Subject: Robot arm for our loading units

We build loading units that machine-tool builders fit to their own lathes and mills. We need a six-axis collaborative robot arm for them, to work beside the operator without a fence. We expect to take 1,000 a year. It is a middle-priced product: cost matters, but so does uptime.

The arm must carry 10 kg including the gripper, with the load's centre up to 100 mm in front of the tool face. It must reach 1273 mm from the shoulder axis to the last axis. Every joint should reach 150°/s, and positions should repeat within ±0.05 mm. Base and tool must turn at least 320° to each side of centre. Our units are built left- and right-handed, so the elbow must bend at least 140° either way with the upper arm upright. It runs two shifts, mostly within 900 mm of the shoulder.

It stands upright on our pedestal, which has a 250 mm square top, four M10 threads on a 185 mm circle and two 8 mm dowels on the same circle. The tool face is ISO 9409-1-50-4-M6. Our control box gives 48 V DC and CAN through an M23 plug, and 500 W on average. Two fitters must be able to lift the arm, so 45 kg at most.

There is coolant mist and dust, up to 40 °C: IP54, and no cables outside the arm. If power fails it must hold its load, and an operator must be able to free a joint by hand. It has to suit a cell assessed to ISO 10218. A damaged joint should be exchangeable at the user's plant with hand tools.

We understand that you have machining, sheet-metal, welding, printing and assembly departments, and regular suppliers for castings, forgings, extrusions, mouldings, surface treatment, electronics and drive components.

# The design

## What each joint has to hold

The worst case is the arm stretched level, with the wrist bent so that the load lies farthest out. The load's centre is then 102.5 mm along and 194 mm across from the first wrist axis, or 219 mm away. From the shoulder it is 570 + 600.5 + 219 = 1390 mm.

The payload puts 10 × 9.81 × 1.39 = 136 N m on the shoulder. The arm beyond it is estimated at 17 kg, centred about 0.76 m out, which adds 127 N m. I design J2 for about 265 N m. The same sum gives about 125 N m at the elbow J3 and 24 N m at J4. J5 sees 10 × 9.81 × 0.194 = 19 N m. J1 stands upright and carries no weight torque, but it must accelerate everything.

## Six closed joints in four sizes

Motors in the base with belts or shafts would lighten the arm, but the drives would have to cross every joint, and one damaged joint would mean opening several. Each joint is therefore a closed module with its own motor, gear, brake, encoders and drive board.

One size for all would be simplest to stock. But three large modules of about 9.2 kg at the wrist would load the shoulder with 27.6 × 9.81 × 1.2 = 325 N m before any payload. So J1 and J2 share the large internals, J3 is smaller, and J4 to J6 are Ø86 modules. J4 has a longer gear and motor than J5 and J6.

## An elbow that folds past the upper arm

With both arm tubes in one plane, the inner edges of a Ø113 and a Ø82 tube meet about 143 mm from the elbow axis at a 140° bend. The joint's ports end at about 75 mm, so the tubes would collide. A fork with long, narrow ends could avoid this, but it needs its own joint design.

I set the forearm 167 mm behind the upper arm, which leaves 167 − 56.5 − 41 = 69.5 mm between the tubes. J2's barrel reaches 80 mm back and J4's 70.3 mm forward, so an offset under 150 mm would let these two touch. At 167 mm there are 16.7 mm between them. The full fold is still not free: J1 stands in the way, and J5, which sits in front of J4, would run into J2. Programs must keep out of that corner. ISO 13854 asks for 25 mm for a finger, so a safe limit on J3 must also keep J4 off J2.

## Gear, motor and output bearing

A planetary gear with 3 arc minutes of backlash would give 1273 × 0.00087 = 1.1 mm of play at the last axis. A strain wave gear has practically none, is short, and leaves room for a hollow shaft.

Motor torque × ratio × 75% efficiency gives what each joint holds continuously, unless the gear's permissible average is lower:

- J1 and J2: 3.6 × 120 × 0.75 = 324 N m, limited by the gear to 281.
- J3: 1.5 × 120 × 0.75 = 135 N m; the gear allows 140.
- J4: 0.42 × 100 × 0.75 = 31.5 N m; the gear allows 51.
- J5 and J6: 0.36 × 100 × 0.75 = 27 N m, equal to the gear's limit.

All exceed their loads, but J2 and J3 by under a tenth. The gears' ratings for full life at 2000 rpm are lower, at 178 N m for J2, 87 for J3 and 16 for J5. By the cube law, constant work at these loads leaves 30, 34 and 60% of that life. J2 is loaded less within 900 mm; at J3 and J5 the full load can come at shorter reach too. All three lives must be worked out for the buyer's work cycle, which isn't in yet, and then tested; larger gears may be needed.

One crossed roller bearing carries each output. Two ball bearings would need distance between them and lengthen every joint. In the large joint it is 80 × 120 × 16.

## Holding the arm without power

A friction brake must keep a large spring open with constant current. I use a small solenoid pin that drops between twelve teeth on the motor shaft, and needs 2 W. The toothed ring is gripped between two linings, and is meant to slip before the gear is harmed. At J2 it slips at 2 × 0.35 × 230 N × 23.3 mm × 120 = 450 N m, just under the gear's 459 N m peak. But when the arm drives the motor, the gear's friction adds to this: at 75% efficiency the gear bears 450 / 0.75 = 600 N m. The other joints' gears are overloaded in the same way, so weaker clutch springs must be worked out for all six joints before release. Worn by 0.4 mm, J2's present clutch should still hold about 390.

The price is free travel. If the pin lands on a tooth, the motor can turn up to 30° before the next tooth stops it, or 0.25° at the joint, so the shoulder alone can let the last axis sink 1273 × 0.00436 = 5.6 mm before it holds. Six teeth would let it sink 11 mm, which could crush a hand under the gripper. Even 5.6 mm may hurt, so the force of that drop on a hand must be measured before any arm is delivered. At 300 rpm the gap between two teeth gives the pin 4.4 ms to fall in at J1 to J3, and 3.3 ms at the wrist; whether that is enough is to be tested.

With the cap off, a knob on the pin's tail frees the joint by hand. Someone pinned by the arm can't wait for that, so the knob must be reachable without tools before any arm is delivered. The model doesn't have this yet. A handle through each cap has to be worked out, with its seal and a guard, so that a knock can't push the pin in. At J2 the load presses the pin sideways with up to 265 / 120 / 0.034 = 65 N, and the handle must overcome the friction of that too. A freed J2 lets the arm fall, so the arm must be held up or propped first.

## Castings for joints, stock tube for arms

Barrels, ports and cored pockets suit gravity die casting in A356, heat treated to T6. Milling them from solid would turn most of the block into chips. The large barrel has a 5 mm wall, and its pockets have 1.5° of draft. The seats for bearing, gear, stator and rear plate are finished in one clamping.

The arm tubes are 6061. Cast arms would need a die for each length; tubes are sawn from stock and machined. Strength is ample: J3's 217 N m peak over the forearm tube's bored end, the weakest, gives 18 MPa, or about 54 at its dowel hole, against about 95 MPa for fatigue. Under full load the upper tube's bending lowers the tool by about 0.4 mm. The fittings are bonded in, and dowels keep both ends clocked.

Shafts, hubs and the larger output flanges are turned steel. The wrist's flanges are 7075 to save mass. Caps are moulded in PC-ABS, and the flat brake pieces and support plates are laser cut.

## Couplings tightened through a narrow gap

Screws outside the Ø152 neck would need a flange of about Ø172, wider than the Ø154 barrel. Instead, hexagon screws stand in the port, the next flange passes over their heads by keyholes, and the module turns 10° home. A radial screw locks the angle, and a spanner tightens the ring through an 8 mm gap.

At 10 N m each M6 gives about 8.3 kN. Twelve at 65.5 mm with friction 0.15 hold 980 N m. A split ring and a rubber band close the gap. The upper arm's foot is sunk into the shoulder housing instead, with a 12° turn and a rubber collar over its gap.

## Wires that twist a full turn

Power and CAN run from board to board. At each joint they pass through a tube that turns with the output. In the large joint its bore is 12 mm and its length about 172 mm. The wires lie loose there and are held on both sides of the joint. There are no hard stops; software limits each joint to one turn each way. The power wire gets thinner toward the wrist, behind fuses.

## Assembly and exchange

Each module is built and run alone: stator, shaft, gear, output bearing, brake, encoders, board. The arm then grows upward from the base, and each wire tail is plugged in once its coupling is made. Each seam is covered as the arm grows; caps and base cover come last. To exchange a joint, the fitter takes off the caps, opens the seams on both sides, loosens the screws, cuts the ties and unplugs the tails.

## Check against the brief

- **10 kg, centre 100 mm out:** not shown. On estimated masses J2 takes 265 of 281 N m and J3 125 of 135. The parts must be weighed and both sums repeated; a miss needs a larger gear at J2 or motor at J3.
- **Reach:** met, 1273 mm.
- **150°/s:** met by motor speed. J1 and J2 reach 178°/s at 3560 rpm, with motors for 3600. Speed under full load is to be tested.
- **±0.05 mm:** to be tested. One step of the 18-bit output encoder is 0.03 mm at full reach.
- **Base and tool turn:** met, 360° each way.
- **Elbow 140° either way:** met. With the upper arm upright the forearm clears J1's cap by about 200 mm.
- **45 kg:** met on estimate. The specification is 40 kg, as the pieces sum to 39.9 by rough densities; the first arm must be weighed.
- **Pedestal and tool face:** met; the Ø220 foot has its holes on 185 mm, and the tool face four M6 on 50 mm. The dowels' angle must be asked.
- **48 V, CAN and M23:** the socket has four power and two signal contacts; the buyer must say whether the box's plug matches. **500 W average:** to be tested.
- **IP54 and 40 °C:** to be tested.
- **No outside cables:** met.
- **Holding and hand release:** holding is provided, after a short drop, if the pin falls in time; release by the operator is missed, as it needs the cap off. Slip torque and wear are to be tested.
- **ISO 10218:** to be assessed. Collisions are to be sensed from motor current, without torque sensors. The safety circuit for this is still to be designed, and contact forces need measuring.
- **Two shifts:** not shown until the gears' lives are worked out; to be tested, above all the gears under full load and the wires in torsion.
- **Exchange with hand tools:** met in layout; the time is to be tested.
- **Middle price:** not costed; suppliers' prices for 1,000 a year are needed.

One more weakness is that no sensor counts whole turns. A joint turned by hand through more than half a turn without power must be referenced again. Its drive can't notice this and could then twist the wires too far, so a warning must be printed in white on the side of each cap, where whoever takes the cap off to reach the knob can read it. The model doesn't have this print yet.

design.py (build123d, millimetres) builds the pieces and their assembly, and ends with product, the parts list, where each made piece names the folder of its shop programs. Part 1 of 3:

FILE: design.py
"""Six-axis collaborative arm: 10 kg payload, 1273 mm from shoulder to last axis, six joint modules in four sizes."""

import functools
import math
from collections import defaultdict
from dataclasses import dataclass
from types import SimpleNamespace as Sizes

from build123d import *


# ---------------------------------------------------------------- skeleton and pose
SHOULDER_HEIGHT, SHOULDER_OFFSET = 163, 197
UPPER_ARM = 570
ELBOW_OFFSET = 167
FOREARM, WRIST_OFFSET = 600.5, 127.8
WRIST_LENGTH, TOOL_LENGTH = 102.5, 94
POSE = {"J1": 0, "J2": -42, "J3": 95.5, "J4": 34.5, "J5": 40, "J6": 30}  # degrees from the upright arm
SPEED = {"J1": 178, "J2": 178, "J3": 223, "J4": 178, "J5": 237, "J6": 237}
SWING, PAYLOAD = 360, 10  # no hard stops: programs keep the folded arm off the base joint and the floor

# ---------------------------------------------------------------- fits and threads
FIT, SLIP, BOND, PORT_PLAY = 0.005, 0.02, 0.03, 0.06  # on the radius: bearing seats, pilots, bonded seats, flanges in ports
LEAD = 0.4  # lead-in chamfer
SHIM, NIP, SETTING = 0.2, 0.2, 0.3  # shims; the retainer's lead on its bearing; how far the output's encoder ring can be set down
PITCH = {2: 0.4, 2.5: 0.45, 3: 0.5, 4: 0.7, 5: 0.8, 6: 1, 8: 1.25}
CLEAR = {2: 2.4, 2.5: 2.9, 3: 3.4, 4: 4.5, 5: 5.5, 6: 6.6, 8: 9}
HEAD = {2: 3.8, 2.5: 4.5, 3: 5.5, 4: 7, 5: 8.5, 6: 10, 8: 13}  # socket heads across, hexagons over flats
KEY = {2: 1.5, 2.5: 2, 3: 2.5, 4: 3, 5: 4, 6: 5, 8: 6}
SEAT = {3: 6.1, 4: 7.6, 5: 9.1, 6: 10.6, 8: 14}  # counterbores
SUNK_HEAD = 2.24  # ISO 10642, in diameters

# ---------------------------------------------------------------- couplings: a slotted flange in a rimmed port
# twist: degrees from a keyhole's eye to its seat, and from the lock screw to the first seat.
# washer: the screws' captive washer, across and thick; lock: the countersunk screw that clocks the flange, its thread, length and height over the port's face.
BIG = Sizes(name="Large", neck=76, flange=73, thick=9, gap=8, circle=65.5, m=6, n=12, twist=10, screw=20, washer=(11, 1.6), grams=7, eye=12.2, lock=(4, 10, 3.8))
MID = Sizes(name="Elbow", neck=56.5, flange=54, thick=7, gap=7, circle=48.5, m=4, n=12, twist=10, screw=16, washer=(8, 0.8), grams=2.3, eye=8.7, lock=(3, 8, 3))
SMALL = Sizes(name="Wrist", neck=42, flange=40, thick=5, gap=6, circle=35.5, m=3, n=10, twist=10, screw=12, washer=(6, 0.6), grams=1, eye=6.9, lock=(2, 6, 2.2))
SUNK = Sizes(name="Shoulder", neck=BIG.neck, flange=56.5, thick=22, gap=8, circle=49, m=6, n=10, twist=12, screw=35, washer=BIG.washer, grams=10, eye=BIG.eye, lock=(4, 30, 3.8))
SHOULDER_EDGE = 0.8  # chamfer on the square shoulder round the upper arm's sunk flange
RING_SEAT, RING_WALL, RING_SPLIT, SEAM_PLAY, BAND_PROUD, BAND_GRIP = 1, 1.5, 1.5, 0.3, 0.7, 0.55
BAND_LIP = Sizes(length=1.2, root=1.2, tip=0.9, squeeze=0.2)

# ---------------------------------------------------------------- shafts, brakes and encoders
# Radii; heights from the rear plate's underside. Bearings, seals and springs: bore, outside, width. newtons: the bearings' wave spring.
# In the arm, the rear bearing is held both ways by a keeper and a circlip, and takes the wave generator's thrust (105 N at rated torque, 270 N at the peak).
# The front one floats on a light spring. At rated torque and 2000 rpm the rear one lasts 29,000 h.
# In the wrist, the spring behind the rear bearing outpresses the thrust (83 N at the peak).
# key: width, length and depth of its seat; drive_pin, dowel: diameter and length; clutch: heights of spring, pressure ring and lining.
ARM_CORE = Sizes(
    name="Arm", bearing=(25, 37, 7), code="6805", race=14.4, seal=(25, 32, 4), tail=(15, 21, 4), tail_code="6702", spring=(30, 36.5, 1.5), newtons=60, spring_kind="wave spring washer",
    keeper=Sizes(bore=17, r=27, thick=2.66, screws=(22, 3, 8), lip=1.2, clip=(23.9, 1.2)),
    nose=11, bore=8, clip=(21, 1.2), key=(3, 10, 1.8), drive_pin=(3, 12), tube=7.5, tube_bore=6, tube_flange=(16, 2), tube_sink=5.5, tube_screws=(12, 3, 8),
    floor=5.5, disc=(25.5, 3.5), pilot=21, boss=13.8, clutch=(3, 1.21, 0.8), tongue=(18, 5.5), star=(26.5, 36, 1.52), tooth=7, preload=1.9, preload_screws=(17.5, 3, 8),
    pin=(34, 6, 3.5), solenoid=(19, 14, 10), nut=(12, 2), lift=15, dowel=(5, 24), magnet=(13, 20), encoder=(70, 40), encoder_holes=[(29, 14), (29, -14), (-29, -14)])
WRIST_CORE = Sizes(
    name="Wrist", bearing=(15, 24, 5), code="6802", race=8.95, seal=(15, 21, 3), tail=(10, 15, 4), tail_code="6700", spring=(19, 23.5, 1), newtons=100, keeper=None,
    spring_kind="nested wave spring, three turns of wire 0.24 thick, three waves,",
    nose=7, bore=5.5, clip=(13.4, 1), key=(2, 6, 0.8), drive_pin=(2, 8), tube=5, tube_bore=3.75, tube_flange=(10, 1.5), tube_sink=4, tube_screws=(7.6, 2, 5),
    floor=4.5, disc=(18, 2.5), pilot=14.2, boss=9.5, clutch=(2, 0.91, 0.5), tongue=(12, 4), star=(19, 26, 0.91), tooth=5, preload=1.52, preload_screws=(12, 2, 6),
    pin=(24, 5, 3), solenoid=(13, 14, 8), nut=(10, 2), lift=12, dowel=(3, 20), magnet=(9, 15), encoder=(54, 30), encoder_holes=[(22, 10), (22, -10), (-22, -10)])
SUPPORT, BOARD, BOARD_LIFT, SPACER, DOWEL_ANGLES = 3.04, 1.6, 15, 3, (115, 245)
CAM_HUB, TAIL_LENGTH, SPIGOT, LIP, FINE = 2, 10, 1.5, 1.5, 0.75
MAGNET, MAGNET_HUB, MAGNET_STEP, READ_GAP = 2, 4, 0.25, 1.5  # 0.5 from ring to chip: the motor's by spacers in steps of 0.1, the output's with a feeler gauge
BRAKE_TEETH, PIN_CLEAR, TONGUE_PLAY, LINING_FRICTION, WAVES, CREST_BITE = 12, 0.8, 0.1, 0.35, 4, 0.1
PULL_ROD, PULL_KNOB, PULL_ROOM = 1, 2.5, 2.5  # the brake pin's tail: radii, and the room for a fingernail over the drive board
ARMATURE = 0.75  # how far it stands out from the pin
HEAT_BLOCK, HEAT_PAD, HEAT_SCREWS = (44, 12.7, 12.7), 1.5, 32

# ---------------------------------------------------------------- output ends
# roller: crossed roller bearing; screws: circle radius, thread, length, count.
LARGE_END = Sizes(name="Large", coupling=BIG, roller=(80, 120, 16), grams=(402, 298), retainer=8, seal=(90, 104, 6), cord=1.5,
                  retainer_screws=(66, 5, 16, 8), flange_screws=(31, 8, 25, 8))
ELBOW_END = Sizes(name="Elbow", coupling=MID, roller=(60, 90, 13), grams=(173, 127), retainer=6, seal=(68, 78, 5), cord=1,
                  retainer_screws=(49.2, 4, 12, 8), flange_screws=(23.5, 6, 20, 8))
WRIST_END = Sizes(name="Wrist", coupling=SMALL, roller=(40, 65, 10), grams=(93, 67), retainer=5, seal=(48, 56, 4), cord=1,
                  retainer_screws=(36.1, 3, 10, 8), flange_screws=(14.8, 4, 16, 6))

# ---------------------------------------------------------------- barrels and caps
# Heights along the joint's axis from the port's axis. The port points to +x.
SLANT, CREASE, CREASE_RISE, BLEND, DRAFT = 12, 28, 0.4, 2.5, 1.5
GASKET, SQUEEZED, SKIRT, CAP_WALL, GROOVE, WELL_MOUTH = 3, 2, 1.5, 2.5, 0.8, 1.8
CROWN, CROWN_LEDGE, CROWN_EDGE, FACET = 3, 2.5, 1.5, (24, 10)  # the wrist caps' raised top; its facet toward the port: where it starts, degrees
RIB_ANGLES = (30, 150, 210, 330)
LARGE_SHELL = Sizes(name="Large", r=77, bore=72, port=109, rim=66, top=105, edge=6, lip=3, ribs=8, rear=39, stator=52, sleeve=57,
                    posts=(65, 4, 4, 15), rear_screws=(58, 4, 12), window=(24, 34, 59), hub=24, web=4, corner=3, way=(54, 22), leads=16)
ELBOW_SHELL = Sizes(name="Elbow", r=57.5, bore=53, port=74, rim=54, top=96, edge=5, lip=3, ribs=5, rear=38, stator=35, sleeve=39,
                    posts=(47, 3, 4, 10), rear_screws=(45.5, 4, 12), window=(18, 24, 46), hub=18, web=3, corner=2, way=(40, 20), leads=14)
WRIST_SHELL = Sizes(name="Wrist", r=43, bore=39.5, port=51.5, rim=44, top=76, edge=CROWN_EDGE, lip=2.2, ribs=0, rear=21, stator=25, sleeve=28.5,
                    posts=(33, 3, 3, 13), rear_screws=(33.5, 3, 10), window=(14, 13, 29.5), hub=12, web=2.5, corner=1.5, way=(29, 14), leads=10)
LINER = Sizes(wall=1.3, bed=2.8, draft=0.6, play=0.1, past=3, lean=5)  # in a port's window; bed: where the wires lie; past: how far it runs on beyond the tie

# ---------------------------------------------------------------- drive boards
# notches: radius of the bottom for the motor's and the sensors' leads; ties: x of the bus from the tube and from the port.
# sockets: x, y and the wires' way out, for power and CAN from the tube, power and CAN from the port, motor, brake and encoders.
# onward: the side by which the bus leaves, behind a fuse of so many amps where its wire gets thinner; row: y of the power transistors; cooled: they lie on a heat block.
SUPPLY, SENSOR_WAY, TIE_HOLE, TIE_SPAN = 48, (112, 10), 2.8, 8
LARGE_SHELL.board = Sizes(onward="port", fuse=None, row=-38, cooled=True, notches=(57, 52), ties=(-39, 46),
                          sockets=[(-45.5, 27, 270), (-56, -14, 0), (31, 26, 270), (27, -9, 0), (-1.9, -24, 270), (-4, 45, 180), (-20, 36, 90)])
ELBOW_SHELL.board = Sizes(onward="tube", fuse=10, row=-31, cooled=True, notches=(44, 41), ties=(-26, 33),
                          sockets=[(-36, 18, 270), (-42, -11, 0), (19, 32, 270), (18, -8, 0), (0.9, -17.8, 270), (1, 43, 180), (-15, 27, 90)])
WRIST_SHELL.board = Sizes(onward="tube", fuse=6.3, row=-18, cooled=False, notches=(30, 31), ties=(-20, 24),
                          sockets=[(-26, 16, 270), (-27, -13, 0), (14, 17, 270), (13, -8, 0), (0, -11, 270), (1, 32, 180), (-11, 19, 90)])
ARM_CORE.encoder_socket, WRIST_CORE.encoder_socket = (-27, 14, 90), (-20.5, 10, 90)
TOOL_SPACER, TOOL_TIE, TOOL_SOCKETS = 4, -10, [(-17, 15, 270), (-17, -14, 90), (8, 0, 0)]

# ---------------------------------------------------------------- gears and motors
# spline, boss: radius and width; screws: circle radius, thread, length, count.
# N m: rated at 2000 rpm for the full life; average, the most that the gear may carry without end; peak, when starting and stopping.
# Sizes 32 and 25 have the catalogue's boss. The size 17 bosses are ordered with a bore of 12 for the cable tube, and with these holes.
GEAR_32 = Sizes(size=32, kind="high torque cup", ratio=120, rated=178, average=281, peak=459, spline=(55, 14), screws=(50, 5, 25, 16), teeth=40.6, cup=23.8, boss=(26, 6.5), bore=13,
                boss_screws=(20, 8, 25, 8), washer=2.5, grams=(430, 125, 318))
GEAR_25 = Sizes(size=25, kind="high torque cup", ratio=120, rated=87, average=140, peak=217, spline=(42.5, 10), screws=(37.5, 4, 25, 16), teeth=31.7, cup=21.8, boss=(20, 5), bore=10,
                boss_screws=(15, 6, 16, 8), washer=2, grams=(210, 84, 115))
GEAR_17 = Sizes(size=17, kind="high torque cup", ratio=100, rated=31, average=51, peak=70, spline=(30, 6.5), screws=(27, 3, 16, 12), teeth=21.6, cup=21.4, boss=(13.6, 3.5), bore=6,
                boss_screws=(9.5, 4, 12, 6), washer=1.5, grams=(75, 30, 42))
GEAR_17_SHORT = Sizes(size=17, kind="short cup", ratio=100, rated=16, average=27, peak=37, spline=(30, 5), screws=(27, 3, 14, 8), teeth=21.6, cup=10.5, boss=(13.6, 2), bore=6,
                      boss_screws=(10.5, 3, 8, 8), washer=1, grams=(58, 20, 32))
MOTOR_104 = Sizes(stack=26, coil=5.5, gap=36, bore=23.5, rim=2.2, torque=3.6, amps=25, rpm=3600, grams=(505, 260, 330))
MOTOR_70 = Sizes(stack=22, coil=5, gap=25.5, bore=20, rim=2, torque=1.5, amps=14.4, rpm=4500, grams=(227, 92, 133))
MOTOR_50_LONG = Sizes(stack=14, coil=4, gap=17.5, bore=13, rim=1.6, torque=0.42, amps=4.4, rpm=3800, grams=(69, 43, 49))
MOTOR_50 = Sizes(stack=12, coil=4, gap=17.5, bore=13, rim=1.6, torque=0.36, amps=4.2, rpm=4200, grams=(59, 43, 44))
AIR_GAP, OVERHANG, COIL_ROOM, SLOTS, POLES, ADAPTER, EFFICIENCY = 0.6, 2, 3, 18, 20, 3, 0.75


def joint_size(name, shell, end, core, gear, motor, out, hub_seat, cavity, ledge, clutch):
    """One size of joint module, with the heights of its stack. out: output end to port axis; ledge: bore radius and thickness; clutch: the brake's spring, its newtons and its strip."""
    j = Sizes(name=name, housing=f"{name} housing", shell=shell, end=end, coupling=end.coupling, port=end.coupling, core=core, gear=gear, motor=motor,
              out=out, hub_seat=hub_seat, cavity=cavity, ledge=ledge[0], clutch=clutch[0], strip=clutch[1])
    j.z_face = -out - end.coupling.gap - end.coupling.thick
    j.z_roller = -out + end.retainer
    j.z_cup = j.z_roller + hub_seat + SHIM
    j.z_spline = j.z_cup + gear.cup
    j.z_adapter = j.z_spline + gear.spline[1]
    j.z_seat = j.z_adapter + ADAPTER
    j.z_ledge = j.z_seat + ledge[1]
    j.z_shoulder = j.z_adapter + core.seal[2] + 2
    j.z_front = j.z_shoulder + (core.spring[2] if core.keeper else 0)
    j.z_stator = shell.rear - COIL_ROOM - motor.coil - motor.stack
    j.z_back = shell.rear + core.floor - core.bearing[2] - (core.keeper.thick if core.keeper else LIP + core.spring[2])
    j.z_pockets = max(j.z_ledge + 3, j.z_spline + gear.screws[2] + gear.screws[1] - 0.5)
    return j


for core in (ARM_CORE, WRIST_CORE):
    core.z_hub = core.floor + 0.5
    core.z_spring = core.z_hub + core.disc[1]
    core.z_drive_pin = core.z_spring + core.drive_pin[0] / 2 + 1
    core.z_star = core.z_spring + sum(core.clutch)
    core.z_land = core.z_star + core.star[2] + core.clutch[2]
    core.z_support = core.floor + core.lift
    core.z_encoder = core.z_support + SUPPORT + SPACER
    core.z_magnet = core.z_encoder + BOARD + READ_GAP
    core.z_board = core.z_support + SUPPORT + BOARD_LIFT
    core.z_bush = core.z_board + BOARD / 2

LARGE = joint_size("Large", LARGE_SHELL, LARGE_END, ARM_CORE, GEAR_32, MOTOR_104, SHOULDER_OFFSET - LARGE_SHELL.port - BIG.gap, 19, 56, (40, 10), (230, 0.62))
# The shoulder joint is the large one in a housing of its own, whose longer port ends in a square shoulder.
SHOULDER_SHELL = Sizes(**vars(LARGE_SHELL) | dict(port=116, window=(20, 34, 59), hub=20))
SHOULDER = Sizes(**vars(LARGE) | dict(housing="Shoulder housing", shell=SHOULDER_SHELL, port=SUNK))
ELBOW = joint_size("Elbow", ELBOW_SHELL, ELBOW_END, ARM_CORE, GEAR_25, MOTOR_70, 64, 15.5, 43, (30, 9), (110, 0.49))
LONG_WRIST = joint_size("Long wrist", WRIST_SHELL, WRIST_END, WRIST_CORE, GEAR_17, MOTOR_50_LONG, WRIST_OFFSET - WRIST_SHELL.port - SMALL.gap, 12, 30.5, (21, 9), (60, 0.33))
WRIST = joint_size("Wrist", WRIST_SHELL, WRIST_END, WRIST_CORE, GEAR_17_SHORT, MOTOR_50, WRIST_LENGTH - WRIST_SHELL.port - SMALL.gap, 12, 30.5, (18, 6.3), (32, 0.27))

# ---------------------------------------------------------------- base, tubes, bend and tool flange
FOOT, FOOT_THICK, FOOT_CIRCLE, FOOT_HOLE, FOOT_DOWEL = 110, 12, 92.5, 11, 8
BASE_TOP = SHOULDER_HEIGHT - LARGE.out - BIG.gap
BASE_BORE, BASE_DRAFT, COVER, COVER_SINK, COVER_THICK, COVER_CIRCLE = 62.5, 4, 76, 4, 1.9, 71
COVER_SEAL, COVER_SCREWS = (128, 1.5), 8
CLAMP_BOSS = Sizes(angle=135, circle=53, z=41, width=12)  # hangs on the base's wall
P_CLIP = Sizes(bore=5, wall=1.6, width=9, reach=11, tab=1)
SOCKET_Z, SOCKET_FLAT, SOCKET_FLAT_SPAN, SOCKET_HOLE, SOCKET_PITCH = 36, 72.5, (15, 62), 22, 26
# dowel: diameter and length of the cross pin that clocks each fitting, its angle from the lock screw, and how far it lies from the tube's end.
# keyway: how far the pin stands into a notch inside the wall, and the notch's length; without one the pin passes through the wall.
UPPER_TUBE = Sizes(r=56.5, bore=101.6, wall=5, plug=35, waist=39, dowel=(3, 12, 180, 3.5), keyway=(2, 6))
UPPER_TUBE.length = UPPER_ARM - SHOULDER_SHELL.port - SUNK.gap - ELBOW_SHELL.port - MID.gap
FORE_TUBE = Sizes(r=41, bore=76.2, wall=2.5, plug=30, waist=28, dowel=(5, 10, 0, 15), keyway=None)
BEND_RISE, BEND_REACH = ELBOW_OFFSET - ELBOW.out - MID.gap, 72
FORE_TUBE.length = FOREARM - BEND_REACH - WRIST_SHELL.port - 2 * SMALL.gap
BEND_CORNER, BEND_WALL, BEND_THROATS = (60, 45), 5, (42, 30)
TUBE_BOND, FITTING_WALL, FITTING_WEB, PIN_SINK = 0.1, 5, 9, 0.2
HOLD_DEPTH, TIE_MOUNT, TIE_SEAT = 10, (3.5, 6, 12), FORE_TUBE.waist - FITTING_WALL - 1  # where the bus is held in the forearm
# The tie brackets in the upper arm. reach: from the screws to the tongue; tie: from the seat to the tongue's waist; seat: from the tube's axis
BRACKET = Sizes(thick=1.52, screws=12, pad=7, width=10, reach=8.5, length=18, tie=12, notch=(4, 1.5), seat=40)
COLLAR_FOOT, COLLAR_HEIGHT, COLLAR_BORE = 64, 14, UPPER_TUBE.r - 1.2
COLLAR_STEP = (9, 1.5)  # height and width of the ledge under the collar's cuff
TOOL_SPIGOT, TOOL_RECESS, TOOL_CIRCLE, TOOL_DOWEL = (31.5, 7), (15.75, 8), 25, 6  # ISO 9409-1-50-4-M6
TOOL_RING, TOOL_THROAT, TOOL_ROOM, TOOL_SOCKET_Z = 8, 26, (31, 15.5), -7.5
TOOL_BODY = TOOL_LENGTH + WRIST.z_face - TOOL_RING


# ================================================================ sketches and hole patterns
def polar(r, degrees):
    return (r * math.cos(math.radians(degrees)), r * math.sin(math.radians(degrees)))


def circle(r, count, start=0):
    return [polar(r, start + k * 360 / count) for k in range(count)]


def slope(degrees):
    return math.tan(math.radians(degrees))


def above(z):
    return Plane.XY.offset(z)


def below(z):
    return Plane((0, 0, z), (1, 0, 0), (0, 0, -1))


def beside(r, z, degrees=0):
    """The plane that touches radius r at height z, so many degrees from the +x side."""
    return Plane((*polar(r, degrees), z), polar(1, degrees + 90), polar(1, degrees))


def chamfered(line, side):
    """Corners (r, z) or (r, z, chamfer) of a turned outline from its lower to its upper end face; side is 1 outside, -1 in a bore."""
    ends = [(line[0][0] - side, line[0][1]), *line, (line[-1][0] - side, line[-1][1])]
    points = []
    for before, (r, z, *edge), after in zip(ends, ends[1:], ends[2:]):
        for other in (before, after) if edge else ():
            share = edge[0] / math.dist(other[:2], (r, z))
            points.append((r + (other[0] - r) * share, z + (other[1] - z) * share))
        points += [] if edge else [(r, z)]
    return points


def half_section(outside, inside):
    with BuildSketch(Plane.XZ) as sketch:
        Polygon(*chamfered(outside, 1), *chamfered(inside, -1)[::-1], align=None)
    return sketch.sketch


def wall(r, low, high, edge=LEAD):
    return [(r, low, edge), (r, high, edge)] if edge else [(r, low), (r, high)]


@dataclass
class Holes:
    """Like holes in one face; the plane's z points out of the metal. kind: drill, tap or ream; seat: a counterbore's diameter and depth; sink: a countersink's diameter."""
    name: str
    plane: Plane
    at: list
    d: float
    depth: float
    kind: str = "drill"
    through: bool = True
    seat: tuple = None
    fine: float = None
    sink: float = None

    @property
    def pitch(self):
        return self.fine or PITCH[self.d]

    @property
    def core(self):
        """The tap drill's diameter and depth."""
        return round(self.d - self.pitch + 0.001, 2 if self.d < 3 else 1), self.depth + 2 * self.pitch


def tapped(name, plane, at, m, depth, through=False, fine=None):
    return Holes(name, plane, at, m, depth, "tap", through, fine=fine)


def counterbored(name, plane, at, m, depth, sink=None):
    return Holes(name, plane, at, CLEAR[m], depth, seat=(SEAT[m], sink or m + 0.2))


def drill(*patterns):
    """Cuts hole patterns into the part that is being built."""
    for h in patterns:
        steps = [(h.d, h.depth), *([h.seat] if h.seat else []), *([h.core] if h.kind == "tap" and not h.through else [])]
        with Locations(*[h.plane.location * Pos(x, y) for x, y in h.at]):
            for d, depth in steps:
                Cylinder(d / 2, depth, align=DOWN, mode=Mode.SUBTRACT)
            if h.sink:
                Cone(0, h.sink / 2, h.sink / 2, align=DOWN, mode=Mode.SUBTRACT)


UP, DOWN = (Align.CENTER, Align.CENTER, Align.MIN), (Align.CENTER, Align.CENTER, Align.MAX)
CENTRE = [(0, 0)]


# ================================================================ couplings
def port_threads(c, face):
    return tapped("coupling screws", face, circle(c.circle, c.n, c.twist), c.m, c.screw - c.washer[1] - c.thick + 2 * PITCH[c.m])


def port_lock(c, face):
    m, _, z = c.lock
    return Holes("lock screw", Plane(face.location * beside(c.neck, z).location), CENTRE, m + 0.2, c.neck - c.flange + 0.3, sink=SUNK_HEAD * m)


def port_recess(c):
    return [(c.flange, 0), (c.flange, c.thick - LEAD), (c.flange + LEAD, c.thick)]


def cut_port(c, face, *screws):
    """A port in the part that is being built: the flange's recess, the ring of threads and the lock screw's hole."""
    revolve(face.location * half_section(port_recess(c), wall(0, 0, c.thick, 0)), Axis(face.origin, face.z_dir), mode=Mode.SUBTRACT)
    drill(*(screws or [port_threads(c, face)]), port_lock(c, face))


def keyholes(c):
    with BuildSketch() as sketch:
        with BuildLine(mode=Mode.PRIVATE):
            track = CenterArc((0, 0), c.circle, c.twist, c.twist)
        with PolarLocations(0, c.n):
            SlotArc(track, CLEAR[c.m])
        with Locations(*circle(c.circle, c.n, 2 * c.twist)):
            Circle(c.eye / 2)
    return sketch.sketch


def flange_lock(c):
    m, length, z = c.lock
    return tapped("lock screw", beside(c.flange, z), CENTRE, m, length - (c.neck - c.flange) + 2 * PITCH[m])


def flange_rim(c):
    return wall(c.flange - PORT_PLAY, 0, c.thick)


def seam_ring_outline(c):
    height, lean = c.gap - SEAM_PLAY, 0.08
    return [(c.flange + RING_WALL, 0), (c.flange + RING_WALL - lean, height)], [(c.flange - PORT_PLAY, 0), (c.flange - PORT_PLAY + lean, height)]


def make_seam_ring(c):
    """A split ring that springs over the screw gap and carries the band."""
    with BuildPart() as ring:
        revolve(half_section(*seam_ring_outline(c)), Axis.Z)
        with Locations((-c.flange, 0, 0)):
            Box(4 * RING_WALL, RING_SPLIT, c.gap, align=UP, mode=Mode.SUBTRACT)
    return ring.part


def seam_band_outline(c):
    bore, top = c.flange + RING_WALL - BAND_GRIP, c.gap + BAND_LIP.squeeze
    root = top - BAND_LIP.length
    return [*wall(c.neck + BAND_PROUD, 0, root), (bore + BAND_LIP.root, root), (bore + BAND_LIP.tip, top)], wall(bore, 0, top, 0)


def make_seam_band(c):
    """At its moulded size; it is stretched onto the ring. Its greased lip wipes the port's rim, and presses the band against the other neck."""
    with BuildPart() as band:
        revolve(half_section(*seam_band_outline(c)), Axis.Z)
    return band.part


# ================================================================ housings and caps
def port_face(j):
    return Plane((j.shell.port - j.port.thick, 0, 0), (0, 0, 1), (1, 0, 0))


def slanted(z):
    """The plane of a cap's rim, highest at the port."""
    return Plane(Pos(0, 0, z) * Rot(0, -SLANT, 0))


def housing_skin(j, longer=0):
    """Barrel and port, blended, with the arched crease where the barrel steps down to its neck."""
    s, c = j.shell, j.coupling
    foot, span = -j.out + s.r * (CREASE_RISE - slope(CREASE)), s.r + 1
    with BuildPart() as step:
        with BuildSketch(Plane.YZ):
            Polygon((0, foot), (-span, foot + span * slope(CREASE)), (-span, foot - longer - 1), (span, foot - longer - 1), (span, foot + span * slope(CREASE)), align=None)
        extrude(amount=span, both=True)
        Cylinder(c.neck, 4 * s.top, rotation=(0, 0, 180), mode=Mode.SUBTRACT)
    with BuildPart() as skin:
        with Locations((0, 0, -j.out - longer)):
            Cylinder(s.r, j.out + s.top + 2 * longer, align=UP, rotation=(0, 0, 180))
        with Locations(Plane((0, 0, 0), (0, 0, -1), (1, 0, 0))):
            Cylinder(c.neck, s.port + longer, align=UP)
        fillet(skin.edges().filter_by(GeomType.BSPLINE), BLEND)
        add(step.part, mode=Mode.SUBTRACT)
    return skin.part


def housing_bore(j):
    """Seats from the output end to the cap: retainer, O-ring, roller bearing, gear, adapter plate, stator, rear plate."""
    s, e, roller = j.shell, j.end, j.end.roller[1] / 2
    groove, coils = roller + 1.35 * e.cord, s.stator - j.motor.rim / 2
    return [(j.coupling.flange, -j.out, LEAD), (j.coupling.flange, j.z_roller), (groove, j.z_roller), (groove, j.z_roller + 0.8 * e.cord),
            (roller, j.z_roller + 0.8 * e.cord, 0.3), (roller, j.z_roller + e.roller[2]), (j.cavity, j.z_roller + e.roller[2]),
            *[(r, j.z_spline + 0.5) for r in sorted({j.cavity, j.gear.spline[0] + 0.5}, reverse=True)], (j.gear.spline[0], j.z_spline + 1),
            (j.gear.spline[0], j.z_seat), (j.ledge, j.z_seat, 0.8), (j.ledge, j.z_ledge),
            (coils, j.z_ledge), (coils, j.z_stator), (s.stator + BOND, j.z_stator), (s.stator + BOND, s.rear, LEAD), (s.bore, s.rear), (s.bore, s.top)]


def motor_pockets(j, higher=0):
    """The cored ring round the stator's sleeve, in four parts between the ribs that take the rear plate."""
    s = j.shell
    with BuildPart() as pockets:
        with BuildSketch(above(s.rear + higher)) as plan:
            Circle(s.bore - 2)
            Circle(s.sleeve, mode=Mode.SUBTRACT)
            for angle in RIB_ANGLES[:2]:
                Rectangle(2 * s.r, 2.5 * s.rear_screws[1], rotation=angle, mode=Mode.SUBTRACT)
            fillet(plan.vertices().filter_by(lambda v: abs(v.Y) > 1), s.corner)
        extrude(amount=j.z_pockets - s.rear - higher, taper=DRAFT)
    return pockets.part


def port_pockets(j, higher=0):
    """The cored port: a middle recess, and pockets between ribs that run out to the screws' bosses. A closed land shuts the window off from keyholes that no collar seals."""
    s, c = j.shell, j.port
    face, outer, land = port_face(j).offset(higher), c.flange - 2, s.window[0] / 2 + s.window[1] + 2.5
    with BuildPart() as pockets:
        with BuildSketch(face) as plan:
            with Locations(Rot(0, 0, c.twist)):
                Circle(outer)
                if c is not SUNK:
                    Circle(land + s.web, mode=Mode.SUBTRACT)
                    Circle(land)
                Circle(s.hub + s.web, mode=Mode.SUBTRACT)
            with PolarLocations(c.circle, c.n, c.twist):
                Rectangle(2 * c.circle, s.web, mode=Mode.SUBTRACT)
            with PolarLocations(c.flange, c.n, c.twist):
                SlotCenterToCenter(2 * (c.flange - c.circle), 2.2 * c.m, mode=Mode.SUBTRACT)
            fillet(plan.vertices().filter_by(lambda v: not land + s.web + 0.1 < math.hypot(v.X, v.Y) < outer - 0.1), s.corner)
            Circle(s.hub)
        extrude(amount=math.sqrt(s.r ** 2 - outer ** 2) - face.origin.X, taper=DRAFT)
        Cylinder(s.r, 2 * s.top, rotation=(0, 0, 180), mode=Mode.SUBTRACT)
    return pockets.part


def housing_holes(j):
    r, m, length, count = j.end.retainer_screws
    gr, gm, glength, gcount = j.gear.screws
    rr, rm, rlength = j.shell.rear_screws
    through = gr < j.shell.stator
    reach = j.z_ledge - j.z_seat if through else j.z_spline + glength - j.z_seat + 2 * PITCH[gm]
    return Sizes(retainer=tapped("retainer screws", below(j.z_roller), circle(r, count, 180 / count), m, length + m + 0.2 - j.end.retainer - RING_SEAT + 2 * PITCH[m]),
                 gear=tapped("circular spline screws", below(j.z_seat), circle(gr, gcount, 180 / gcount), gm, reach, through),
                 rear=tapped("rear plate screws", above(j.shell.rear), [polar(rr, a) for a in RIB_ANGLES], rm, rlength - j.core.floor + 2 * PITCH[rm]))


def housing_port_threads(j):
    """The port's ring of threads; in the wrist, the one nearest the cap is tapped through into the bore."""
    m, face = j.port.m, port_face(j)
    ring, thick = port_threads(j.port, face), face.origin.X - j.shell.bore
    return [ring] if thick > ring.core[1] else [tapped(ring.name, face, ring.at[1:], m, ring.depth), tapped(ring.name, face, ring.at[:1], m, thick + 1, True)]


def make_housing(j):
    s = j.shell
    width, rise, floor = s.window
    bore = chamfered(housing_bore(j), -1)
    with BuildPart() as housing:
        add(housing_skin(j))
        if j.port is SUNK:
            chamfer(housing.faces().sort_by(Axis.X)[-1].edges(), SHOULDER_EDGE)
        split(bisect_by=slanted(s.rim), keep=Keep.BOTTOM)
        revolve(half_section(bore, wall(0, -j.out, s.top, 0)), Axis.Z, mode=Mode.SUBTRACT)
        add(motor_pockets(j), mode=Mode.SUBTRACT)
        add(port_pockets(j), mode=Mode.SUBTRACT)
        cut_port(j.port, port_face(j), *housing_port_threads(j))
        with BuildSketch(port_face(j)):  # window for the bus
            with Locations((rise / 2, 0)):
                SlotCenterToCenter(rise, width)
        extrude(amount=floor - port_face(j).origin.X, mode=Mode.SUBTRACT)
        drill(*vars(housing_holes(j)).values())
    return housing.part


def window_floor(j):
    return port_face(j).offset(j.shell.window[2] - port_face(j).origin.X)


def liner_height(j):
    return port_face(j).origin.X - j.shell.window[2] - LINER.play


def liner_plug(j, inset, low):
    """The window's shape with draft, from the liner's mouth down."""
    width, rise, _ = j.shell.window
    with BuildPart() as plug:
        with BuildSketch(below(liner_height(j))):
            SlotCenterPoint((rise / 2, 0), (rise, 0), width - 2 * inset)
        extrude(amount=liner_height(j) - low, taper=LINER.draft)
    return plug.part


def liner_notch(j):
    """The way up to the drive board. Its edge leans, for the mould's halves to shut on."""
    width, rise, floor = j.shell.window
    with BuildPart() as notch:
        with BuildSketch():
            with Locations((rise + LINER.past + width, 0)):
                Rectangle(2 * width, 2 * width)
        extrude(amount=j.shell.bore - floor - 1.5, taper=LINER.lean)
    return notch.part


def make_window_liner(j):
    """Keeps the twisting bus off the casting, and is shut in by the next joint's flange. The bus is tied to its bed, and lies still from there on"""
    width, rise, _ = j.shell.window
    with BuildPart() as liner:
        add(liner_plug(j, 0, 0))
        add(liner_plug(j, LINER.wall, LINER.bed), mode=Mode.SUBTRACT)
        with BuildSketch():  # room for the tie
            SlotCenterPoint((rise / 2, 0), (rise, 0), width - 2.5 * LINER.wall)
        extrude(amount=LINER.bed - LINER.wall, taper=DRAFT, mode=Mode.SUBTRACT)
        add(liner_notch(j), mode=Mode.SUBTRACT)
        drill(Holes("tie", above(LINER.bed), [(rise, y) for y in (-TIE_SPAN / 2, TIE_SPAN / 2)], TIE_HOLE, LINER.wall))
    return liner.part


def post_places(s):
    return circle(s.posts[0], s.posts[2], 180 / s.posts[2])


def rim_outline(r, z):
    with BuildSketch(slanted(z)) as sketch:
        Ellipse(r / math.cos(math.radians(SLANT)), r)
    return sketch.sketch


def cap_sizes(j):
    """Heights from the middle of the housing's rim. A cap without ribs has a crown on its shoulder."""
    s = j.shell
    low = -(s.r + s.lip) * slope(SLANT) - 2 * SKIRT
    top, post = s.top - s.rim, s.rear + j.core.z_board + BOARD + s.posts[3] - s.rim
    shoulder = top if s.ribs else top - CROWN
    return Sizes(low=low, top=top, shoulder=shoulder, post=post, seat=post + 2, well=HEAD[s.posts[1]] / 2 + 0.5, ceiling=shoulder - CAP_WALL - (GROOVE / 2 if s.ribs else 0))


def cap_crown(j, inset=0):
    z, (start, degrees) = cap_sizes(j), FACET
    r = j.shell.r - (z.shoulder - z.low) * slope(DRAFT) - CROWN_LEDGE - inset / 2
    with BuildPart() as crown:
        with Locations((0, 0, z.top - inset)):
            Cone(r + inset / 4, r - CROWN / 2, CROWN + inset / 2, align=DOWN)
        split(bisect_by=Plane(Pos(start, 0, z.top - inset) * Rot(0, degrees, 0)), keep=Keep.BOTTOM)
        if inset:
            fillet([edge for edge in crown.edges() if edge.geom_type != GeomType.LINE and edge.center().Z > z.ceiling], CAP_WALL / 2)
    return crown.part


def cap_wells(s, r, z):
    """Round in a ribbed cap, open toward the edge in a crown."""
    with BuildSketch(above(z)) as wells:
        with PolarLocations(s.posts[0], s.posts[2], 180 / s.posts[2]):
            Circle(r)
            if not s.ribs:
                Rectangle(s.r - s.posts[0], 2 * r, align=(Align.MIN, Align.CENTER))
    return wells.sketch


def cap_outside(j):
    s, z = j.shell, cap_sizes(j)
    with BuildPart() as cap:
        with Locations((0, 0, z.low)):
            Cone(s.r + 0.2, s.r + 0.2 - (z.shoulder - z.low) * slope(DRAFT), z.shoulder - z.low, align=UP)
        fillet(cap.edges().sort_by(Axis.Z)[-1], s.edge)
        split(bisect_by=slanted(0), keep=Keep.TOP)
        loft([rim_outline(s.r + s.lip, -SKIRT), rim_outline(s.r + s.lip - 0.2, 2), rim_outline(s.r + s.lip - 1.1, 3.4), rim_outline(s.r - 2, 4.6)], ruled=True)
        if s.ribs:
            with BuildSketch(Plane.XZ):
                with Locations((0, z.top)), GridLocations(s.ribs, 0, 2 * int((s.r - s.edge - 2) / s.ribs) + 1, 1):
                    Trapezoid(s.ribs / 2 + GROOVE, 2 * GROOVE, 60, rotation=180)
            extrude(amount=s.r, both=True, mode=Mode.SUBTRACT)
            with Locations(above(z.top)), Locations(*post_places(s)):
                Cone(z.well, z.well + WELL_MOUTH, WELL_MOUTH, align=DOWN, mode=Mode.SUBTRACT)
        else:
            add(cap_crown(j))
        extrude(cap_wells(s, z.well, z.seat), z.top - z.seat + 1, taper=-DRAFT, mode=Mode.SUBTRACT)
        drill(Holes("cap screws", above(z.seat), post_places(s), CLEAR[s.posts[1]], z.seat - z.post))
    return cap.part


def cap_room(j):
    s, z = j.shell, cap_sizes(j)
    r = s.r + 0.2 - CAP_WALL
    with BuildPart() as room:
        with Locations((0, 0, z.low)):
            Cone(r, r - (z.ceiling - z.low) * slope(DRAFT), z.ceiling - z.low, align=UP)
        fillet(room.edges().sort_by(Axis.Z)[-1], max(s.edge - CAP_WALL, 0.8))
        split(bisect_by=slanted(0), keep=Keep.TOP)
        loft([rim_outline(s.r + 0.4, -SKIRT), rim_outline(s.r + 0.25, SQUEEZED)])
        if not s.ribs:
            add(cap_crown(j, CAP_WALL))
        extrude(cap_wells(s, z.well + 1.5, z.post), z.top - z.post, taper=-DRAFT, mode=Mode.SUBTRACT)  # bosses that stand on the posts
    return room.part


def make_cap(j):
    with BuildPart() as cap:
        add(cap_outside(j))
        add(cap_room(j), mode=Mode.SUBTRACT)
    return cap.part


def make_cap_gasket(j):
    """Self-adhesive closed-cell foam on the housing's rim, squeezed by a third"""
    stretch = 1 / math.cos(math.radians(SLANT))
    with BuildPart() as gasket:
        with BuildSketch():
            Ellipse((j.shell.r - 0.2) * stretch, j.shell.r - 0.2)
            Ellipse((j.shell.bore + 0.2) * stretch, j.shell.bore + 0.2, mode=Mode.SUBTRACT)
        extrude(amount=GASKET)
    return gasket.part


# ================================================================ output end
def flange_height(e):
    return e.coupling.thick + e.coupling.gap + e.retainer


def output_flange_outline(j):
    c, k, top = j.coupling, j.core, flange_height(j.end)
    neck, hub, sink = j.end.seal[0] / 2, j.end.roller[0] / 2, k.tube_flange[0] + 0.1
    return ([*flange_rim(c), (neck, c.thick), (neck, top - SHIM, 0.8)],
            [(sink, 0, LEAD), (sink, k.tube_sink), (k.tube, k.tube_sink, 0.3), (k.tube, top - SPIGOT), (hub + SLIP, top - SPIGOT), (hub + SLIP, top - SHIM, 0.3)])


def output_flange_holes(j):
    (r, m, _, count), (tr, tm, tlength) = j.end.flange_screws, j.core.tube_screws
    return [counterbored("hub screws", below(0), circle(r, count), m, flange_height(j.end) - SPIGOT),
            tapped("cable tube screws", below(j.core.tube_sink), circle(tr, 3), tm, tlength - j.core.tube_flange[1] + 2 * PITCH[tm])]


def make_output_flange(j):
    with BuildPart() as flange:
        revolve(half_section(*output_flange_outline(j)), Axis.Z)
        extrude(keyholes(j.coupling), j.coupling.thick, dir=(0, 0, 1), mode=Mode.SUBTRACT)
        drill(*output_flange_holes(j), flange_lock(j.coupling))
    return flange.part


def output_hub_outline(j):
    """Carries the roller bearing's inner ring from z = 0. The circular spline's screws pass its shoulder."""
    r, width = j.end.roller[0] / 2, j.end.roller[2]
    return [(r - FIT, -SPIGOT, 0.5), (r - FIT, width), (r + 3.5, width), (r + 3.5, j.hub_seat, LEAD)], wall(j.gear.bore, -SPIGOT, j.hub_seat, 0.3)


def output_hub_holes(j):
    (r, m, _, count), (br, bm, length, bcount) = j.end.flange_screws, j.gear.boss_screws
    thick, reach = j.hub_seat + SPIGOT, length - j.gear.boss[1] - j.gear.washer + 2 * PITCH[bm]
    through = thick < reach + bm
    return [tapped("flange screws", above(j.hub_seat), circle(r, count), m, thick, True),
            tapped("flexspline screws", above(j.hub_seat), circle(br, bcount, 180 / bcount), bm, thick if through else reach, through)]


def make_output_hub(j):
    with BuildPart() as hub:
        revolve(half_section(*output_hub_outline(j)), Axis.Z)
        drill(*output_hub_holes(j))
    return hub.part


def boss_washer_outline(j):
    """Lies on the flexspline's boss at z = 0; its sleeve centres the boss on the hub."""
    g = j.gear
    low = -g.boss[1] - 3
    return [(g.bore - FIT, low, 0.3), (g.bore - FIT, 0), (g.boss[0], 0), (g.boss[0], g.washer, 0.3)], wall(j.core.tube + 0.15, low, g.washer, 0.2)


def boss_washer_holes(j):
    r, m, _, count = j.gear.boss_screws
    return Holes("flexspline screws", above(j.gear.washer), circle(r, count, 180 / count), CLEAR[m], j.gear.washer)


def make_boss_washer(j):
    with BuildPart() as washer:
        revolve(half_section(*boss_washer_outline(j)), Axis.Z)
        drill(boss_washer_holes(j))
    return washer.part


def retainer_outline(j):
    """Its land at z = 0 ends within the O-ring's groove, so that it bears on the roller bearing's outer ring alone. Holds the lip seal."""
    e = j.end
    low, seal, floor, land = -e.retainer - RING_SEAT, e.seal[1] / 2, -e.seal[2] - 0.5, e.roller[1] / 2 + 1.15 * e.cord
    return [*wall(j.coupling.flange - PORT_PLAY, low, -NIP, 0.3), (land, -NIP), (land, 0)], [(seal - 2, low, 0.3), (seal - 2, floor), (seal, floor), (seal, 0, LEAD)]


def retainer_holes(j):
    r, m, _, count = j.end.retainer_screws
    return counterbored("retainer screws", below(-j.end.retainer - RING_SEAT), circle(r, count, 180 / count), m, j.end.retainer + RING_SEAT)


def make_retainer(j):
    with BuildPart() as retainer:
        revolve(half_section(*retainer_outline(j)), Axis.Z)
        drill(retainer_holes(j))
    return retainer.part


def cable_tube_outline(j):
    """Turns with the output, and carries the output encoder's ring on its tail. Its bush keeps the wires off the drive board's edge."""
    k = j.core
    (r, thick), seat = k.tube_flange, j.shell.rear + k.z_magnet - j.z_face - k.tube_sink
    top = seat + k.z_bush - k.z_magnet
    return [(r, -thick), (r, 0, 0.3), (k.tube - FIT, 0), (k.tube - FIT, seat - SETTING), (k.tube - MAGNET_STEP, seat - SETTING), (k.tube - MAGNET_STEP, top, 0.2)], wall(k.tube_bore, -thick, top, 0)


def cable_tube_holes(j):
    r, m, _ = j.core.tube_screws
    return Holes("flange screws", below(-j.core.tube_flange[1]), circle(r, 3), CLEAR[m], j.core.tube_flange[1])


def make_cable_tube(j):
    with BuildPart() as tube:
        revolve(half_section(*cable_tube_outline(j)), Axis.Z)
        drill(cable_tube_holes(j))
    return tube.part


def cable_bush_outline(k):
    return [(k.tube_bore + 0.2, -5, 0.2), (k.tube_bore + 0.2, 0), (k.tube + 0.3, 0), (k.tube + 0.3, 1.5, 0.3)], [(k.tube_bore - 0.65, -5), (k.tube_bore - 0.65, 1.5, 0.8)]


def make_cable_bush(k):
    with BuildPart() as bush:
        revolve(half_section(*cable_bush_outline(k)), Axis.Z)
    return bush.part


# ================================================================ motor end
ADAPTER_GROOVE = (ADAPTER + 2, 2, 1.2)  # from, width, depth: O-ring cord 1.5


def adapter_plate_outline(j):
    """Lies between circular spline and housing; holds the shaft's seal and front bearing."""
    k = j.core
    seal, seat, relief = k.seal[1] / 2, j.z_shoulder - j.z_adapter, j.gear.teeth + 1
    rim, top = seat + k.bearing[2], j.z_front - j.z_adapter + k.bearing[2]
    collar = wall(k.bearing[1] / 2 + 3, rim, top, 0) if k.keeper else []
    return ([*wall(j.gear.spline[0] - 0.1, 0, ADAPTER, 0.5), (j.ledge - SLIP, ADAPTER), (j.ledge - SLIP, rim, 0.8), *collar],
            [(relief, 0), (relief, 1), (seal, 1, 0.3), (seal, seat - 1), (k.race + 0.6, seat - 1), (k.race + 0.6, seat), (k.bearing[1] / 2, seat), (k.bearing[1] / 2, top, LEAD)])


def adapter_plate_holes(j):
    r, m, _, count = j.gear.screws
    return Holes("circular spline screws", below(0), circle(r, count, 180 / count), CLEAR[m], ADAPTER)


def make_adapter_plate(j):
    z, width, depth = ADAPTER_GROOVE
    with BuildPart() as plate:
        revolve(half_section(*adapter_plate_outline(j)), Axis.Z)
        revolve(half_section(wall(j.ledge, z, z + width, 0), wall(j.ledge - depth, z, z + width, 0)), Axis.Z, mode=Mode.SUBTRACT)
        drill(adapter_plate_holes(j))
    return plate.part


def motor_shaft_outline(j):
    """Nose for the wave generator, front journal, rotor seat, rear journal, tail for the brake."""
    k, m = j.core, j.motor
    nose, journal, shoulder, rotor = k.nose + FIT, k.bearing[0] / 2 + FIT, k.race - 0.2, j.z_stator - OVERHANG
    low, tail, rotor_end = j.z_spline - CAM_HUB - k.clip[1] - 1.5, j.shell.rear + k.z_hub, rotor + m.stack + 2 * OVERHANG
    return ([(nose, low, 0.3), (nose, j.z_adapter), (journal, j.z_adapter, 0.2), (journal, j.z_front + k.bearing[2]), (shoulder, j.z_front + k.bearing[2]),
             (shoulder, rotor - 1), (m.bore + 1.2, rotor - 1), (m.bore + 1.2, rotor), (m.bore - BOND, rotor), (m.bore - BOND, rotor_end, LEAD), (shoulder, rotor_end),
             (shoulder, j.z_back), (journal, j.z_back), (journal, tail, 0.1), (k.nose - SLIP, tail), (k.nose - SLIP, tail + TAIL_LENGTH, 0.3)],
            wall(k.bore, low, tail + TAIL_LENGTH, 0))


def key_height(j):
    return (j.z_spline - CAM_HUB + j.z_adapter) / 2


def shaft_slots(j):
    """The wave generator's keyseat, and the open slot for the brake hub's drive pin: the heights of their ends' centres, width and depth."""
    k, rear = j.core, j.shell.rear
    width, length, depth = k.key
    return [(key_height(j) - (length - width) / 2, key_height(j) + (length - width) / 2, width, depth),
            (rear + k.z_drive_pin - 0.5, rear + k.z_hub + TAIL_LENGTH + 1, k.drive_pin[0] + SLIP, k.nose - k.bore + 0.5)]


def shaft_side(k):
    return Plane((k.nose, 0, 0), (0, 0, 1), (1, 0, 0))


def shaft_grooves(j):
    """DIN 471 grooves before the wave generator and behind a clamped rear bearing: from, width, radius of the bottom and of the shaft."""
    k, width = j.core, j.core.clip[1] + 0.1
    behind = [(j.z_back + k.bearing[2], width, k.keeper.clip[0] / 2, k.bearing[0] / 2 + FIT)] if k.keeper else []
    return [(j.z_spline - CAM_HUB - width, width, k.clip[0] / 2, k.nose + FIT), *behind]


def make_motor_shaft(j):
    k = j.core
    with BuildPart() as shaft:
        revolve(half_section(*motor_shaft_outline(j)), Axis.Z)
        for z, width, r, over in shaft_grooves(j):
            revolve(half_section(wall(over, z, z + width, 0), wall(r, z, z + width, 0)), Axis.Z, mode=Mode.SUBTRACT)
        for low, high, across, depth in shaft_slots(j):
            with BuildSketch(shaft_side(k).offset(-depth)):
                SlotCenterPoint(((low + high) / 2, 0), (high, 0), across)
            extrude(amount=depth + 1, mode=Mode.SUBTRACT)
    return shaft.part


def rear_plate_outline(j):
    """A clamped bearing goes in from the cap's side and stands proud of the keeper's recess; a sprung one lies under a lip."""
    s, k = j.shell, j.core
    low, seat = j.z_back - s.rear, k.bearing[1] / 2
    disc = [(s.stator + SLIP, -SPIGOT, 0.3), (s.stator + SLIP, 0), *wall(s.bore - 1, 0, k.floor)]
    if not k.keeper:
        return [(seat + 3, low, LEAD), (seat + 3, -SPIGOT), *disc], [(seat, low, LEAD), (seat, k.floor - LIP), (k.race, k.floor - LIP), (k.race, k.floor, 0.3)]
    boss, foot, recess, rim = sum(k.keeper.screws[:2]), low - k.keeper.lip, low + k.bearing[2] - NIP / 4, k.keeper.r + 0.3
    return ([(boss, foot, LEAD), (boss, -SPIGOT), *disc],
            [*wall(k.keeper.bore, foot, low, 0), (seat, low), (seat, recess, LEAD), (rim, recess), (rim, k.floor, 0.3)])


def keeper_holes(k):
    r, m, _ = k.keeper.screws
    return Holes("keeper screws", above(k.keeper.thick), circle(r, 4, 45), CLEAR[m], k.keeper.thick, sink=SUNK_HEAD * m)


def make_bearing_keeper(k):
    with BuildPart() as keeper:
        add(make_ring(k.keeper.bore, k.keeper.r, k.keeper.thick))
        drill(keeper_holes(k))
    return keeper.part


def lead_radius(j):
    return (j.shell.stator - j.motor.rim + j.motor.gap + 1.3) / 2


def rear_plate_ways(j):
    """Notches for the bus and the motor's leads: angle, radius of the bottom, width."""
    return [(0, *j.shell.way), (270, lead_radius(j) - j.shell.leads / 2 + 1, j.shell.leads)]


def notches(ways, r):
    with BuildSketch() as sketch:
        for angle, bottom, width in ways:
            with Locations(polar(bottom + r / 2, angle)):
                SlotOverall(r, width, rotation=angle)
    return sketch.sketch

def support_dowels(j, thick):
    return Holes("support dowels", above(thick), [polar(j.shell.posts[0], a) for a in DOWEL_ANGLES], j.core.dowel[0], thick, "ream")


def rear_plate_holes(j):
    s, k, floor = j.shell, j.core, j.core.floor
    holes = [Holes("housing screws", above(floor), [polar(s.rear_screws[0], a) for a in RIB_ANGLES], CLEAR[s.rear_screws[1]], floor),
             tapped("posts", above(floor), post_places(s), s.posts[1], floor, True), support_dowels(j, floor)]
    if k.keeper:
        holes.append(tapped("keeper screws", above(floor - k.keeper.thick), keeper_holes(k).at, k.keeper.screws[1], k.bearing[2] + k.keeper.lip, True))
    return holes


def make_rear_plate(j):
    with BuildPart() as plate:
        revolve(half_section(*rear_plate_outline(j)), Axis.Z)
        extrude(notches(rear_plate_ways(j), j.shell.r), j.core.floor, both=True, mode=Mode.SUBTRACT)
        drill(*rear_plate_holes(j))
    return plate.part


# ================================================================ pin brake
# The toothed ring slips between two linings before the gear is harmed. The preload ring is screwed tight on the hub's land, so the wave spring alone
# sets the torque: 2 x 0.35 x newtons x the linings' mean radius x ratio = 450 N m at J1 and J2, 215 at J3, 68 at J4 and 36 at J5 and J6, each just under the gear's peak.
# The spring is pressed to half its free height. After 0.4 of wear the brakes still hold 390, 186, 54 and 29 N m: 1.4 times the load or more.
# The pin falls in under 300 rpm, where the ring brings 0.008 J. If a fault drops it at full speed, the thin ring brings 1.8 J (J3) or 0.23 J (wrist), and its tooth
# gives way at 3.2 or 1.5 kN, by 0.6 at most. The pin then bears 390 or 280 MPa and the support plate 120, so pin and seat stay straight and the brake holds.
def brake_hub_outline(k):
    (r, thick), top = k.disc, k.z_encoder - READ_GAP - k.z_hub
    land, seat = k.z_land - k.z_hub, k.tail[1] / 2 - FIT
    return ([*wall(r, 0, thick, 0.3), (k.pilot - 0.1, thick), (k.pilot - 0.1, land, 0.3), (k.boss, land), (k.boss, top - MAGNET), (k.magnet[0] - BOND, top - MAGNET), (k.magnet[0] - BOND, top, 0.3)],
            [(k.nose, 0, 0.1), (k.nose, TAIL_LENGTH + 0.5), (seat - 1, TAIL_LENGTH + 0.5), (seat - 1, top - k.tail[2]), (seat, top - k.tail[2]), (seat, top, 0.3)])


def brake_hub_holes(k):
    r, m, length = k.preload_screws
    return [tapped("preload screws", above(k.z_land - k.z_hub), circle(r, 3, 60), m, length - k.preload + 2 * PITCH[m]),
            Holes("drive pin", beside(k.pilot, k.z_drive_pin - k.z_hub), CENTRE, k.drive_pin[0], k.pilot - k.nose + 0.5, "ream")]


def tongues(k, play=0):
    """The pressure ring's two tongues, or with play their grooves in the hub: angle, radius of the tip, width."""
    return [(angle, k.tongue[0] - play, k.tongue[1] + 2 * play) for angle in (90, 270)]


def groove_floor(k):
    return k.disc[1] + k.clutch[0] - 0.5


def make_brake_hub(k):
    with BuildPart() as hub:
        revolve(half_section(*brake_hub_outline(k)), Axis.Z)
        extrude(above(groove_floor(k)) * notches(tongues(k, TONGUE_PLAY), k.pilot), k.z_land, dir=(0, 0, 1), mode=Mode.SUBTRACT)
        drill(*brake_hub_holes(k))
    return hub.part


def make_pressure_ring(k):
    """Lies between spring and lining, and turns with the hub."""
    with BuildPart() as ring:
        with BuildSketch():
            Circle(k.disc[0])
            Circle(k.pilot + 0.1, mode=Mode.SUBTRACT)
            add(notches(tongues(k), k.pilot))
            Circle(k.disc[0], mode=Mode.INTERSECT)
        extrude(amount=k.clutch[1])
    return ring.part


def make_toothed_ring(k):
    root, tip, thick = k.star
    with BuildPart() as ring:
        with BuildSketch() as plan:
            Circle(root)
            with PolarLocations(root, BRAKE_TEETH):
                Rectangle(2 * (tip - root), k.tooth)
            fillet(plan.vertices(), 1)
            Circle(k.pilot, mode=Mode.SUBTRACT)
        extrude(amount=thick)
    return ring.part


def make_preload_ring(k):
    r, m, _ = k.preload_screws
    with BuildPart() as ring:
        with BuildSketch():
            Circle(k.disc[0])
            Circle(k.boss + 0.2, mode=Mode.SUBTRACT)
            with Locations(*circle(r, 3, 60)):
                Circle(CLEAR[m] / 2, mode=Mode.SUBTRACT)
        extrude(amount=k.preload)
    return ring.part


def support_plate_holes(j):
    k = j.core
    return [tapped("solenoid", above(SUPPORT), [(0, k.pin[0])], k.solenoid[2], SUPPORT, True, FINE), tapped("encoder board", above(SUPPORT), k.encoder_holes, 2, SUPPORT, True),
            support_dowels(j, SUPPORT)]


def support_plate_plan(j):
    s = j.shell
    with BuildSketch() as plan:
        Circle(s.bore - 1)
        Circle(j.core.magnet[1] + 1, mode=Mode.SUBTRACT)
        with Locations(*post_places(s)):
            Circle(CLEAR[s.posts[1]] / 2, mode=Mode.SUBTRACT)
        add(notches([(0, *s.way), (270, max(j.core.star[1], HEAT_BLOCK[1] / 2 - s.board.row) + 1, s.leads + 2)], s.r), mode=Mode.SUBTRACT)
        if s.board.cooled:
            with Locations((0, s.board.row)), Locations(*heat_block_holes().at):
                Circle(CLEAR[3] / 2, mode=Mode.SUBTRACT)
    return plan.sketch


def make_support_plate(j):
    """Carries solenoid and encoder board, and keeps the brake's dust off them. Two dowels centre it and take the brake's torque."""
    with BuildPart() as plate:
        extrude(support_plate_plan(j), SUPPORT)
        drill(*support_plate_holes(j))
    return plate.part


def heat_block_holes():
    return tapped("support plate screws", below(0), circle(HEAT_SCREWS / 2, 2), 3, 6.5)


def make_heat_block():
    """Leads the power transistors' heat from a soft pad into the support plate, and so through the brass posts to the housing."""
    with BuildPart() as block:
        Box(*HEAT_BLOCK, align=UP)
        drill(heat_block_holes())
    return block.part


# ================================================================ base
BASE_FACE = Plane((0, 0, BASE_TOP - BIG.thick), (0, 1, 0), (0, 0, 1))
SOCKET_FACE = Plane((-SOCKET_FLAT, 0, SOCKET_Z), (0, -1, 0), (-1, 0, 0))


def base_outline():
    face, (bore, cord) = BASE_FACE.origin.Z, COVER_SEAL
    groove = [(bore / 2 + cord, COVER_SINK), (bore / 2 + cord, COVER_SINK + 0.8 * cord), (BASE_BORE - 0.8 * cord * slope(BASE_DRAFT), COVER_SINK + 0.8 * cord)]
    return ([(FOOT, 0, 0.5), (FOOT, FOOT_THICK, 1), (BIG.neck, FOOT_THICK, 1.5), (BIG.neck, BASE_TOP)],
            [(COVER, 0, LEAD), (COVER, COVER_SINK), *groove, (BASE_BORE - (face - COVER_SINK) * slope(BASE_DRAFT), face), (BIG.flange, face), (BIG.flange, BASE_TOP, LEAD)])


def base_holes():
    return Sizes(bolts=Holes("M10 mounting bolts", above(FOOT_THICK), circle(FOOT_CIRCLE, 4, 45), FOOT_HOLE, FOOT_THICK),
                 dowels=Holes("dowels", above(FOOT_THICK), circle(FOOT_CIRCLE, 2, 90), FOOT_DOWEL, FOOT_THICK, "ream"),
                 cover=tapped("cover screws", below(COVER_SINK), circle(COVER_CIRCLE, COVER_SCREWS, 180 / COVER_SCREWS), 3, 7.5),
                 clamp=tapped("bus clamp", below(CLAMP_BOSS.z), [polar(CLAMP_BOSS.circle, -CLAMP_BOSS.angle)], 4, 10.5),
                 socket=Holes("socket", SOCKET_FACE, CENTRE, SOCKET_HOLE, SOCKET_FLAT - BASE_BORE + 6),
                 socket_screws=tapped("socket screws", SOCKET_FACE, circle(SOCKET_PITCH / math.sqrt(2), 4, 45), 3, 6.5))


def with_clamp_boss(body, top):
    b = CLAMP_BOSS
    with BuildPart() as casting:
        add(body)
        with BuildSketch(above(b.z)):
            SlotCenterPoint(polar(b.circle + b.width / 2, b.angle), polar(b.circle, b.angle), b.width)
        extrude(amount=top - b.z, taper=-2)
        fillet(casting.edges(Select.NEW).filter_by(lambda edge: edge.center().Z < top - 1), 2)
    return casting.part


def make_base():
    low, high = SOCKET_FLAT_SPAN
    with BuildPart() as base:
        add(with_clamp_boss(revolve(half_section(*base_outline()), Axis.Z, mode=Mode.PRIVATE), BASE_FACE.origin.Z))
        with Locations((-BIG.neck, 0, low)):
            Box(2 * (BIG.neck - SOCKET_FLAT), BIG.neck, high - low, align=UP, mode=Mode.SUBTRACT)
        drill(port_threads(BIG, BASE_FACE), port_lock(BIG, BASE_FACE), *vars(base_holes()).values())
    return base.part


def make_base_cover():
    with BuildPart() as cover:
        with BuildSketch():
            Circle(COVER - 0.5)
            with Locations(*base_holes().cover.at):
                Circle(CLEAR[3] / 2, mode=Mode.SUBTRACT)
        extrude(amount=COVER_THICK)
    return cover.part


# ================================================================ arm tubes and their fittings
def arm_tube_outline(t):
    """Stock tube, bored at both ends for the fittings' plugs."""
    seat, deep = t.r - t.wall, t.plug + FITTING_WEB + 1
    return wall(t.r, 0, t.length, 0.3), [(seat, 0, 0.5), (seat, deep), *wall(t.bore / 2, deep, t.length - deep, 0), (seat, t.length - deep), (seat, t.length, 0.5)]


def tube_dowels(t):
    """Both are reamed in one jig, which makes the joints at the tube's ends parallel."""
    d, _, angle, z = t.dowel
    return Holes("dowels", beside(t.r, 0, angle), [(0, z), (0, t.length - z)], d, t.wall + 1, "ream")


def plug_dowel(c, t):
    d, _, angle, z = t.dowel
    thick = FITTING_WALL + (t.r - t.wall - t.waist + 1 if t.keyway else 0)
    return Holes("dowel", beside(t.r - t.wall, c.thick + c.gap + z, angle), CENTRE, d, thick + 1, "ream")


def tube_keyway(t):
    """The centres of its inner and outer end, and its width."""
    d, _, angle, _ = t.dowel
    return polar(t.r - t.wall - d, angle), polar(t.r - t.wall + t.keyway[0], angle), d + SLIP


def make_arm_tube(t):
    with BuildPart() as tube:
        revolve(half_section(*arm_tube_outline(t)), Axis.Z)
        if t.keyway:
            inner, outer, width = tube_keyway(t)
            with BuildSketch(Plane.XY, above(t.length - t.keyway[1])):
                SlotCenterPoint(inner, outer, width)
            extrude(amount=t.keyway[1], mode=Mode.SUBTRACT)
        else:
            drill(tube_dowels(t))
    return tube.part


def tube_fitting_outline(c, t):
    """A slotted flange, a waist for the spanner, a seat for the seam ring and a plug that is bonded into the tube"""
    shoulder, plug = c.thick + c.gap, t.r - t.wall - TUBE_BOND
    web = shoulder - RING_SEAT + FITTING_WEB
    return ([flange_rim(c)[0], (c.flange - PORT_PLAY, c.thick), (t.waist, c.thick), (t.waist, shoulder - RING_SEAT), (c.flange - PORT_PLAY, shoulder - RING_SEAT), (c.flange - PORT_PLAY, shoulder), (plug, shoulder), (plug, shoulder + t.plug, 1)],
            [*wall(t.waist - FITTING_WALL - 1, 0, web, 1), (plug - FITTING_WALL, web), (plug - FITTING_WALL, shoulder + t.plug, 1)])
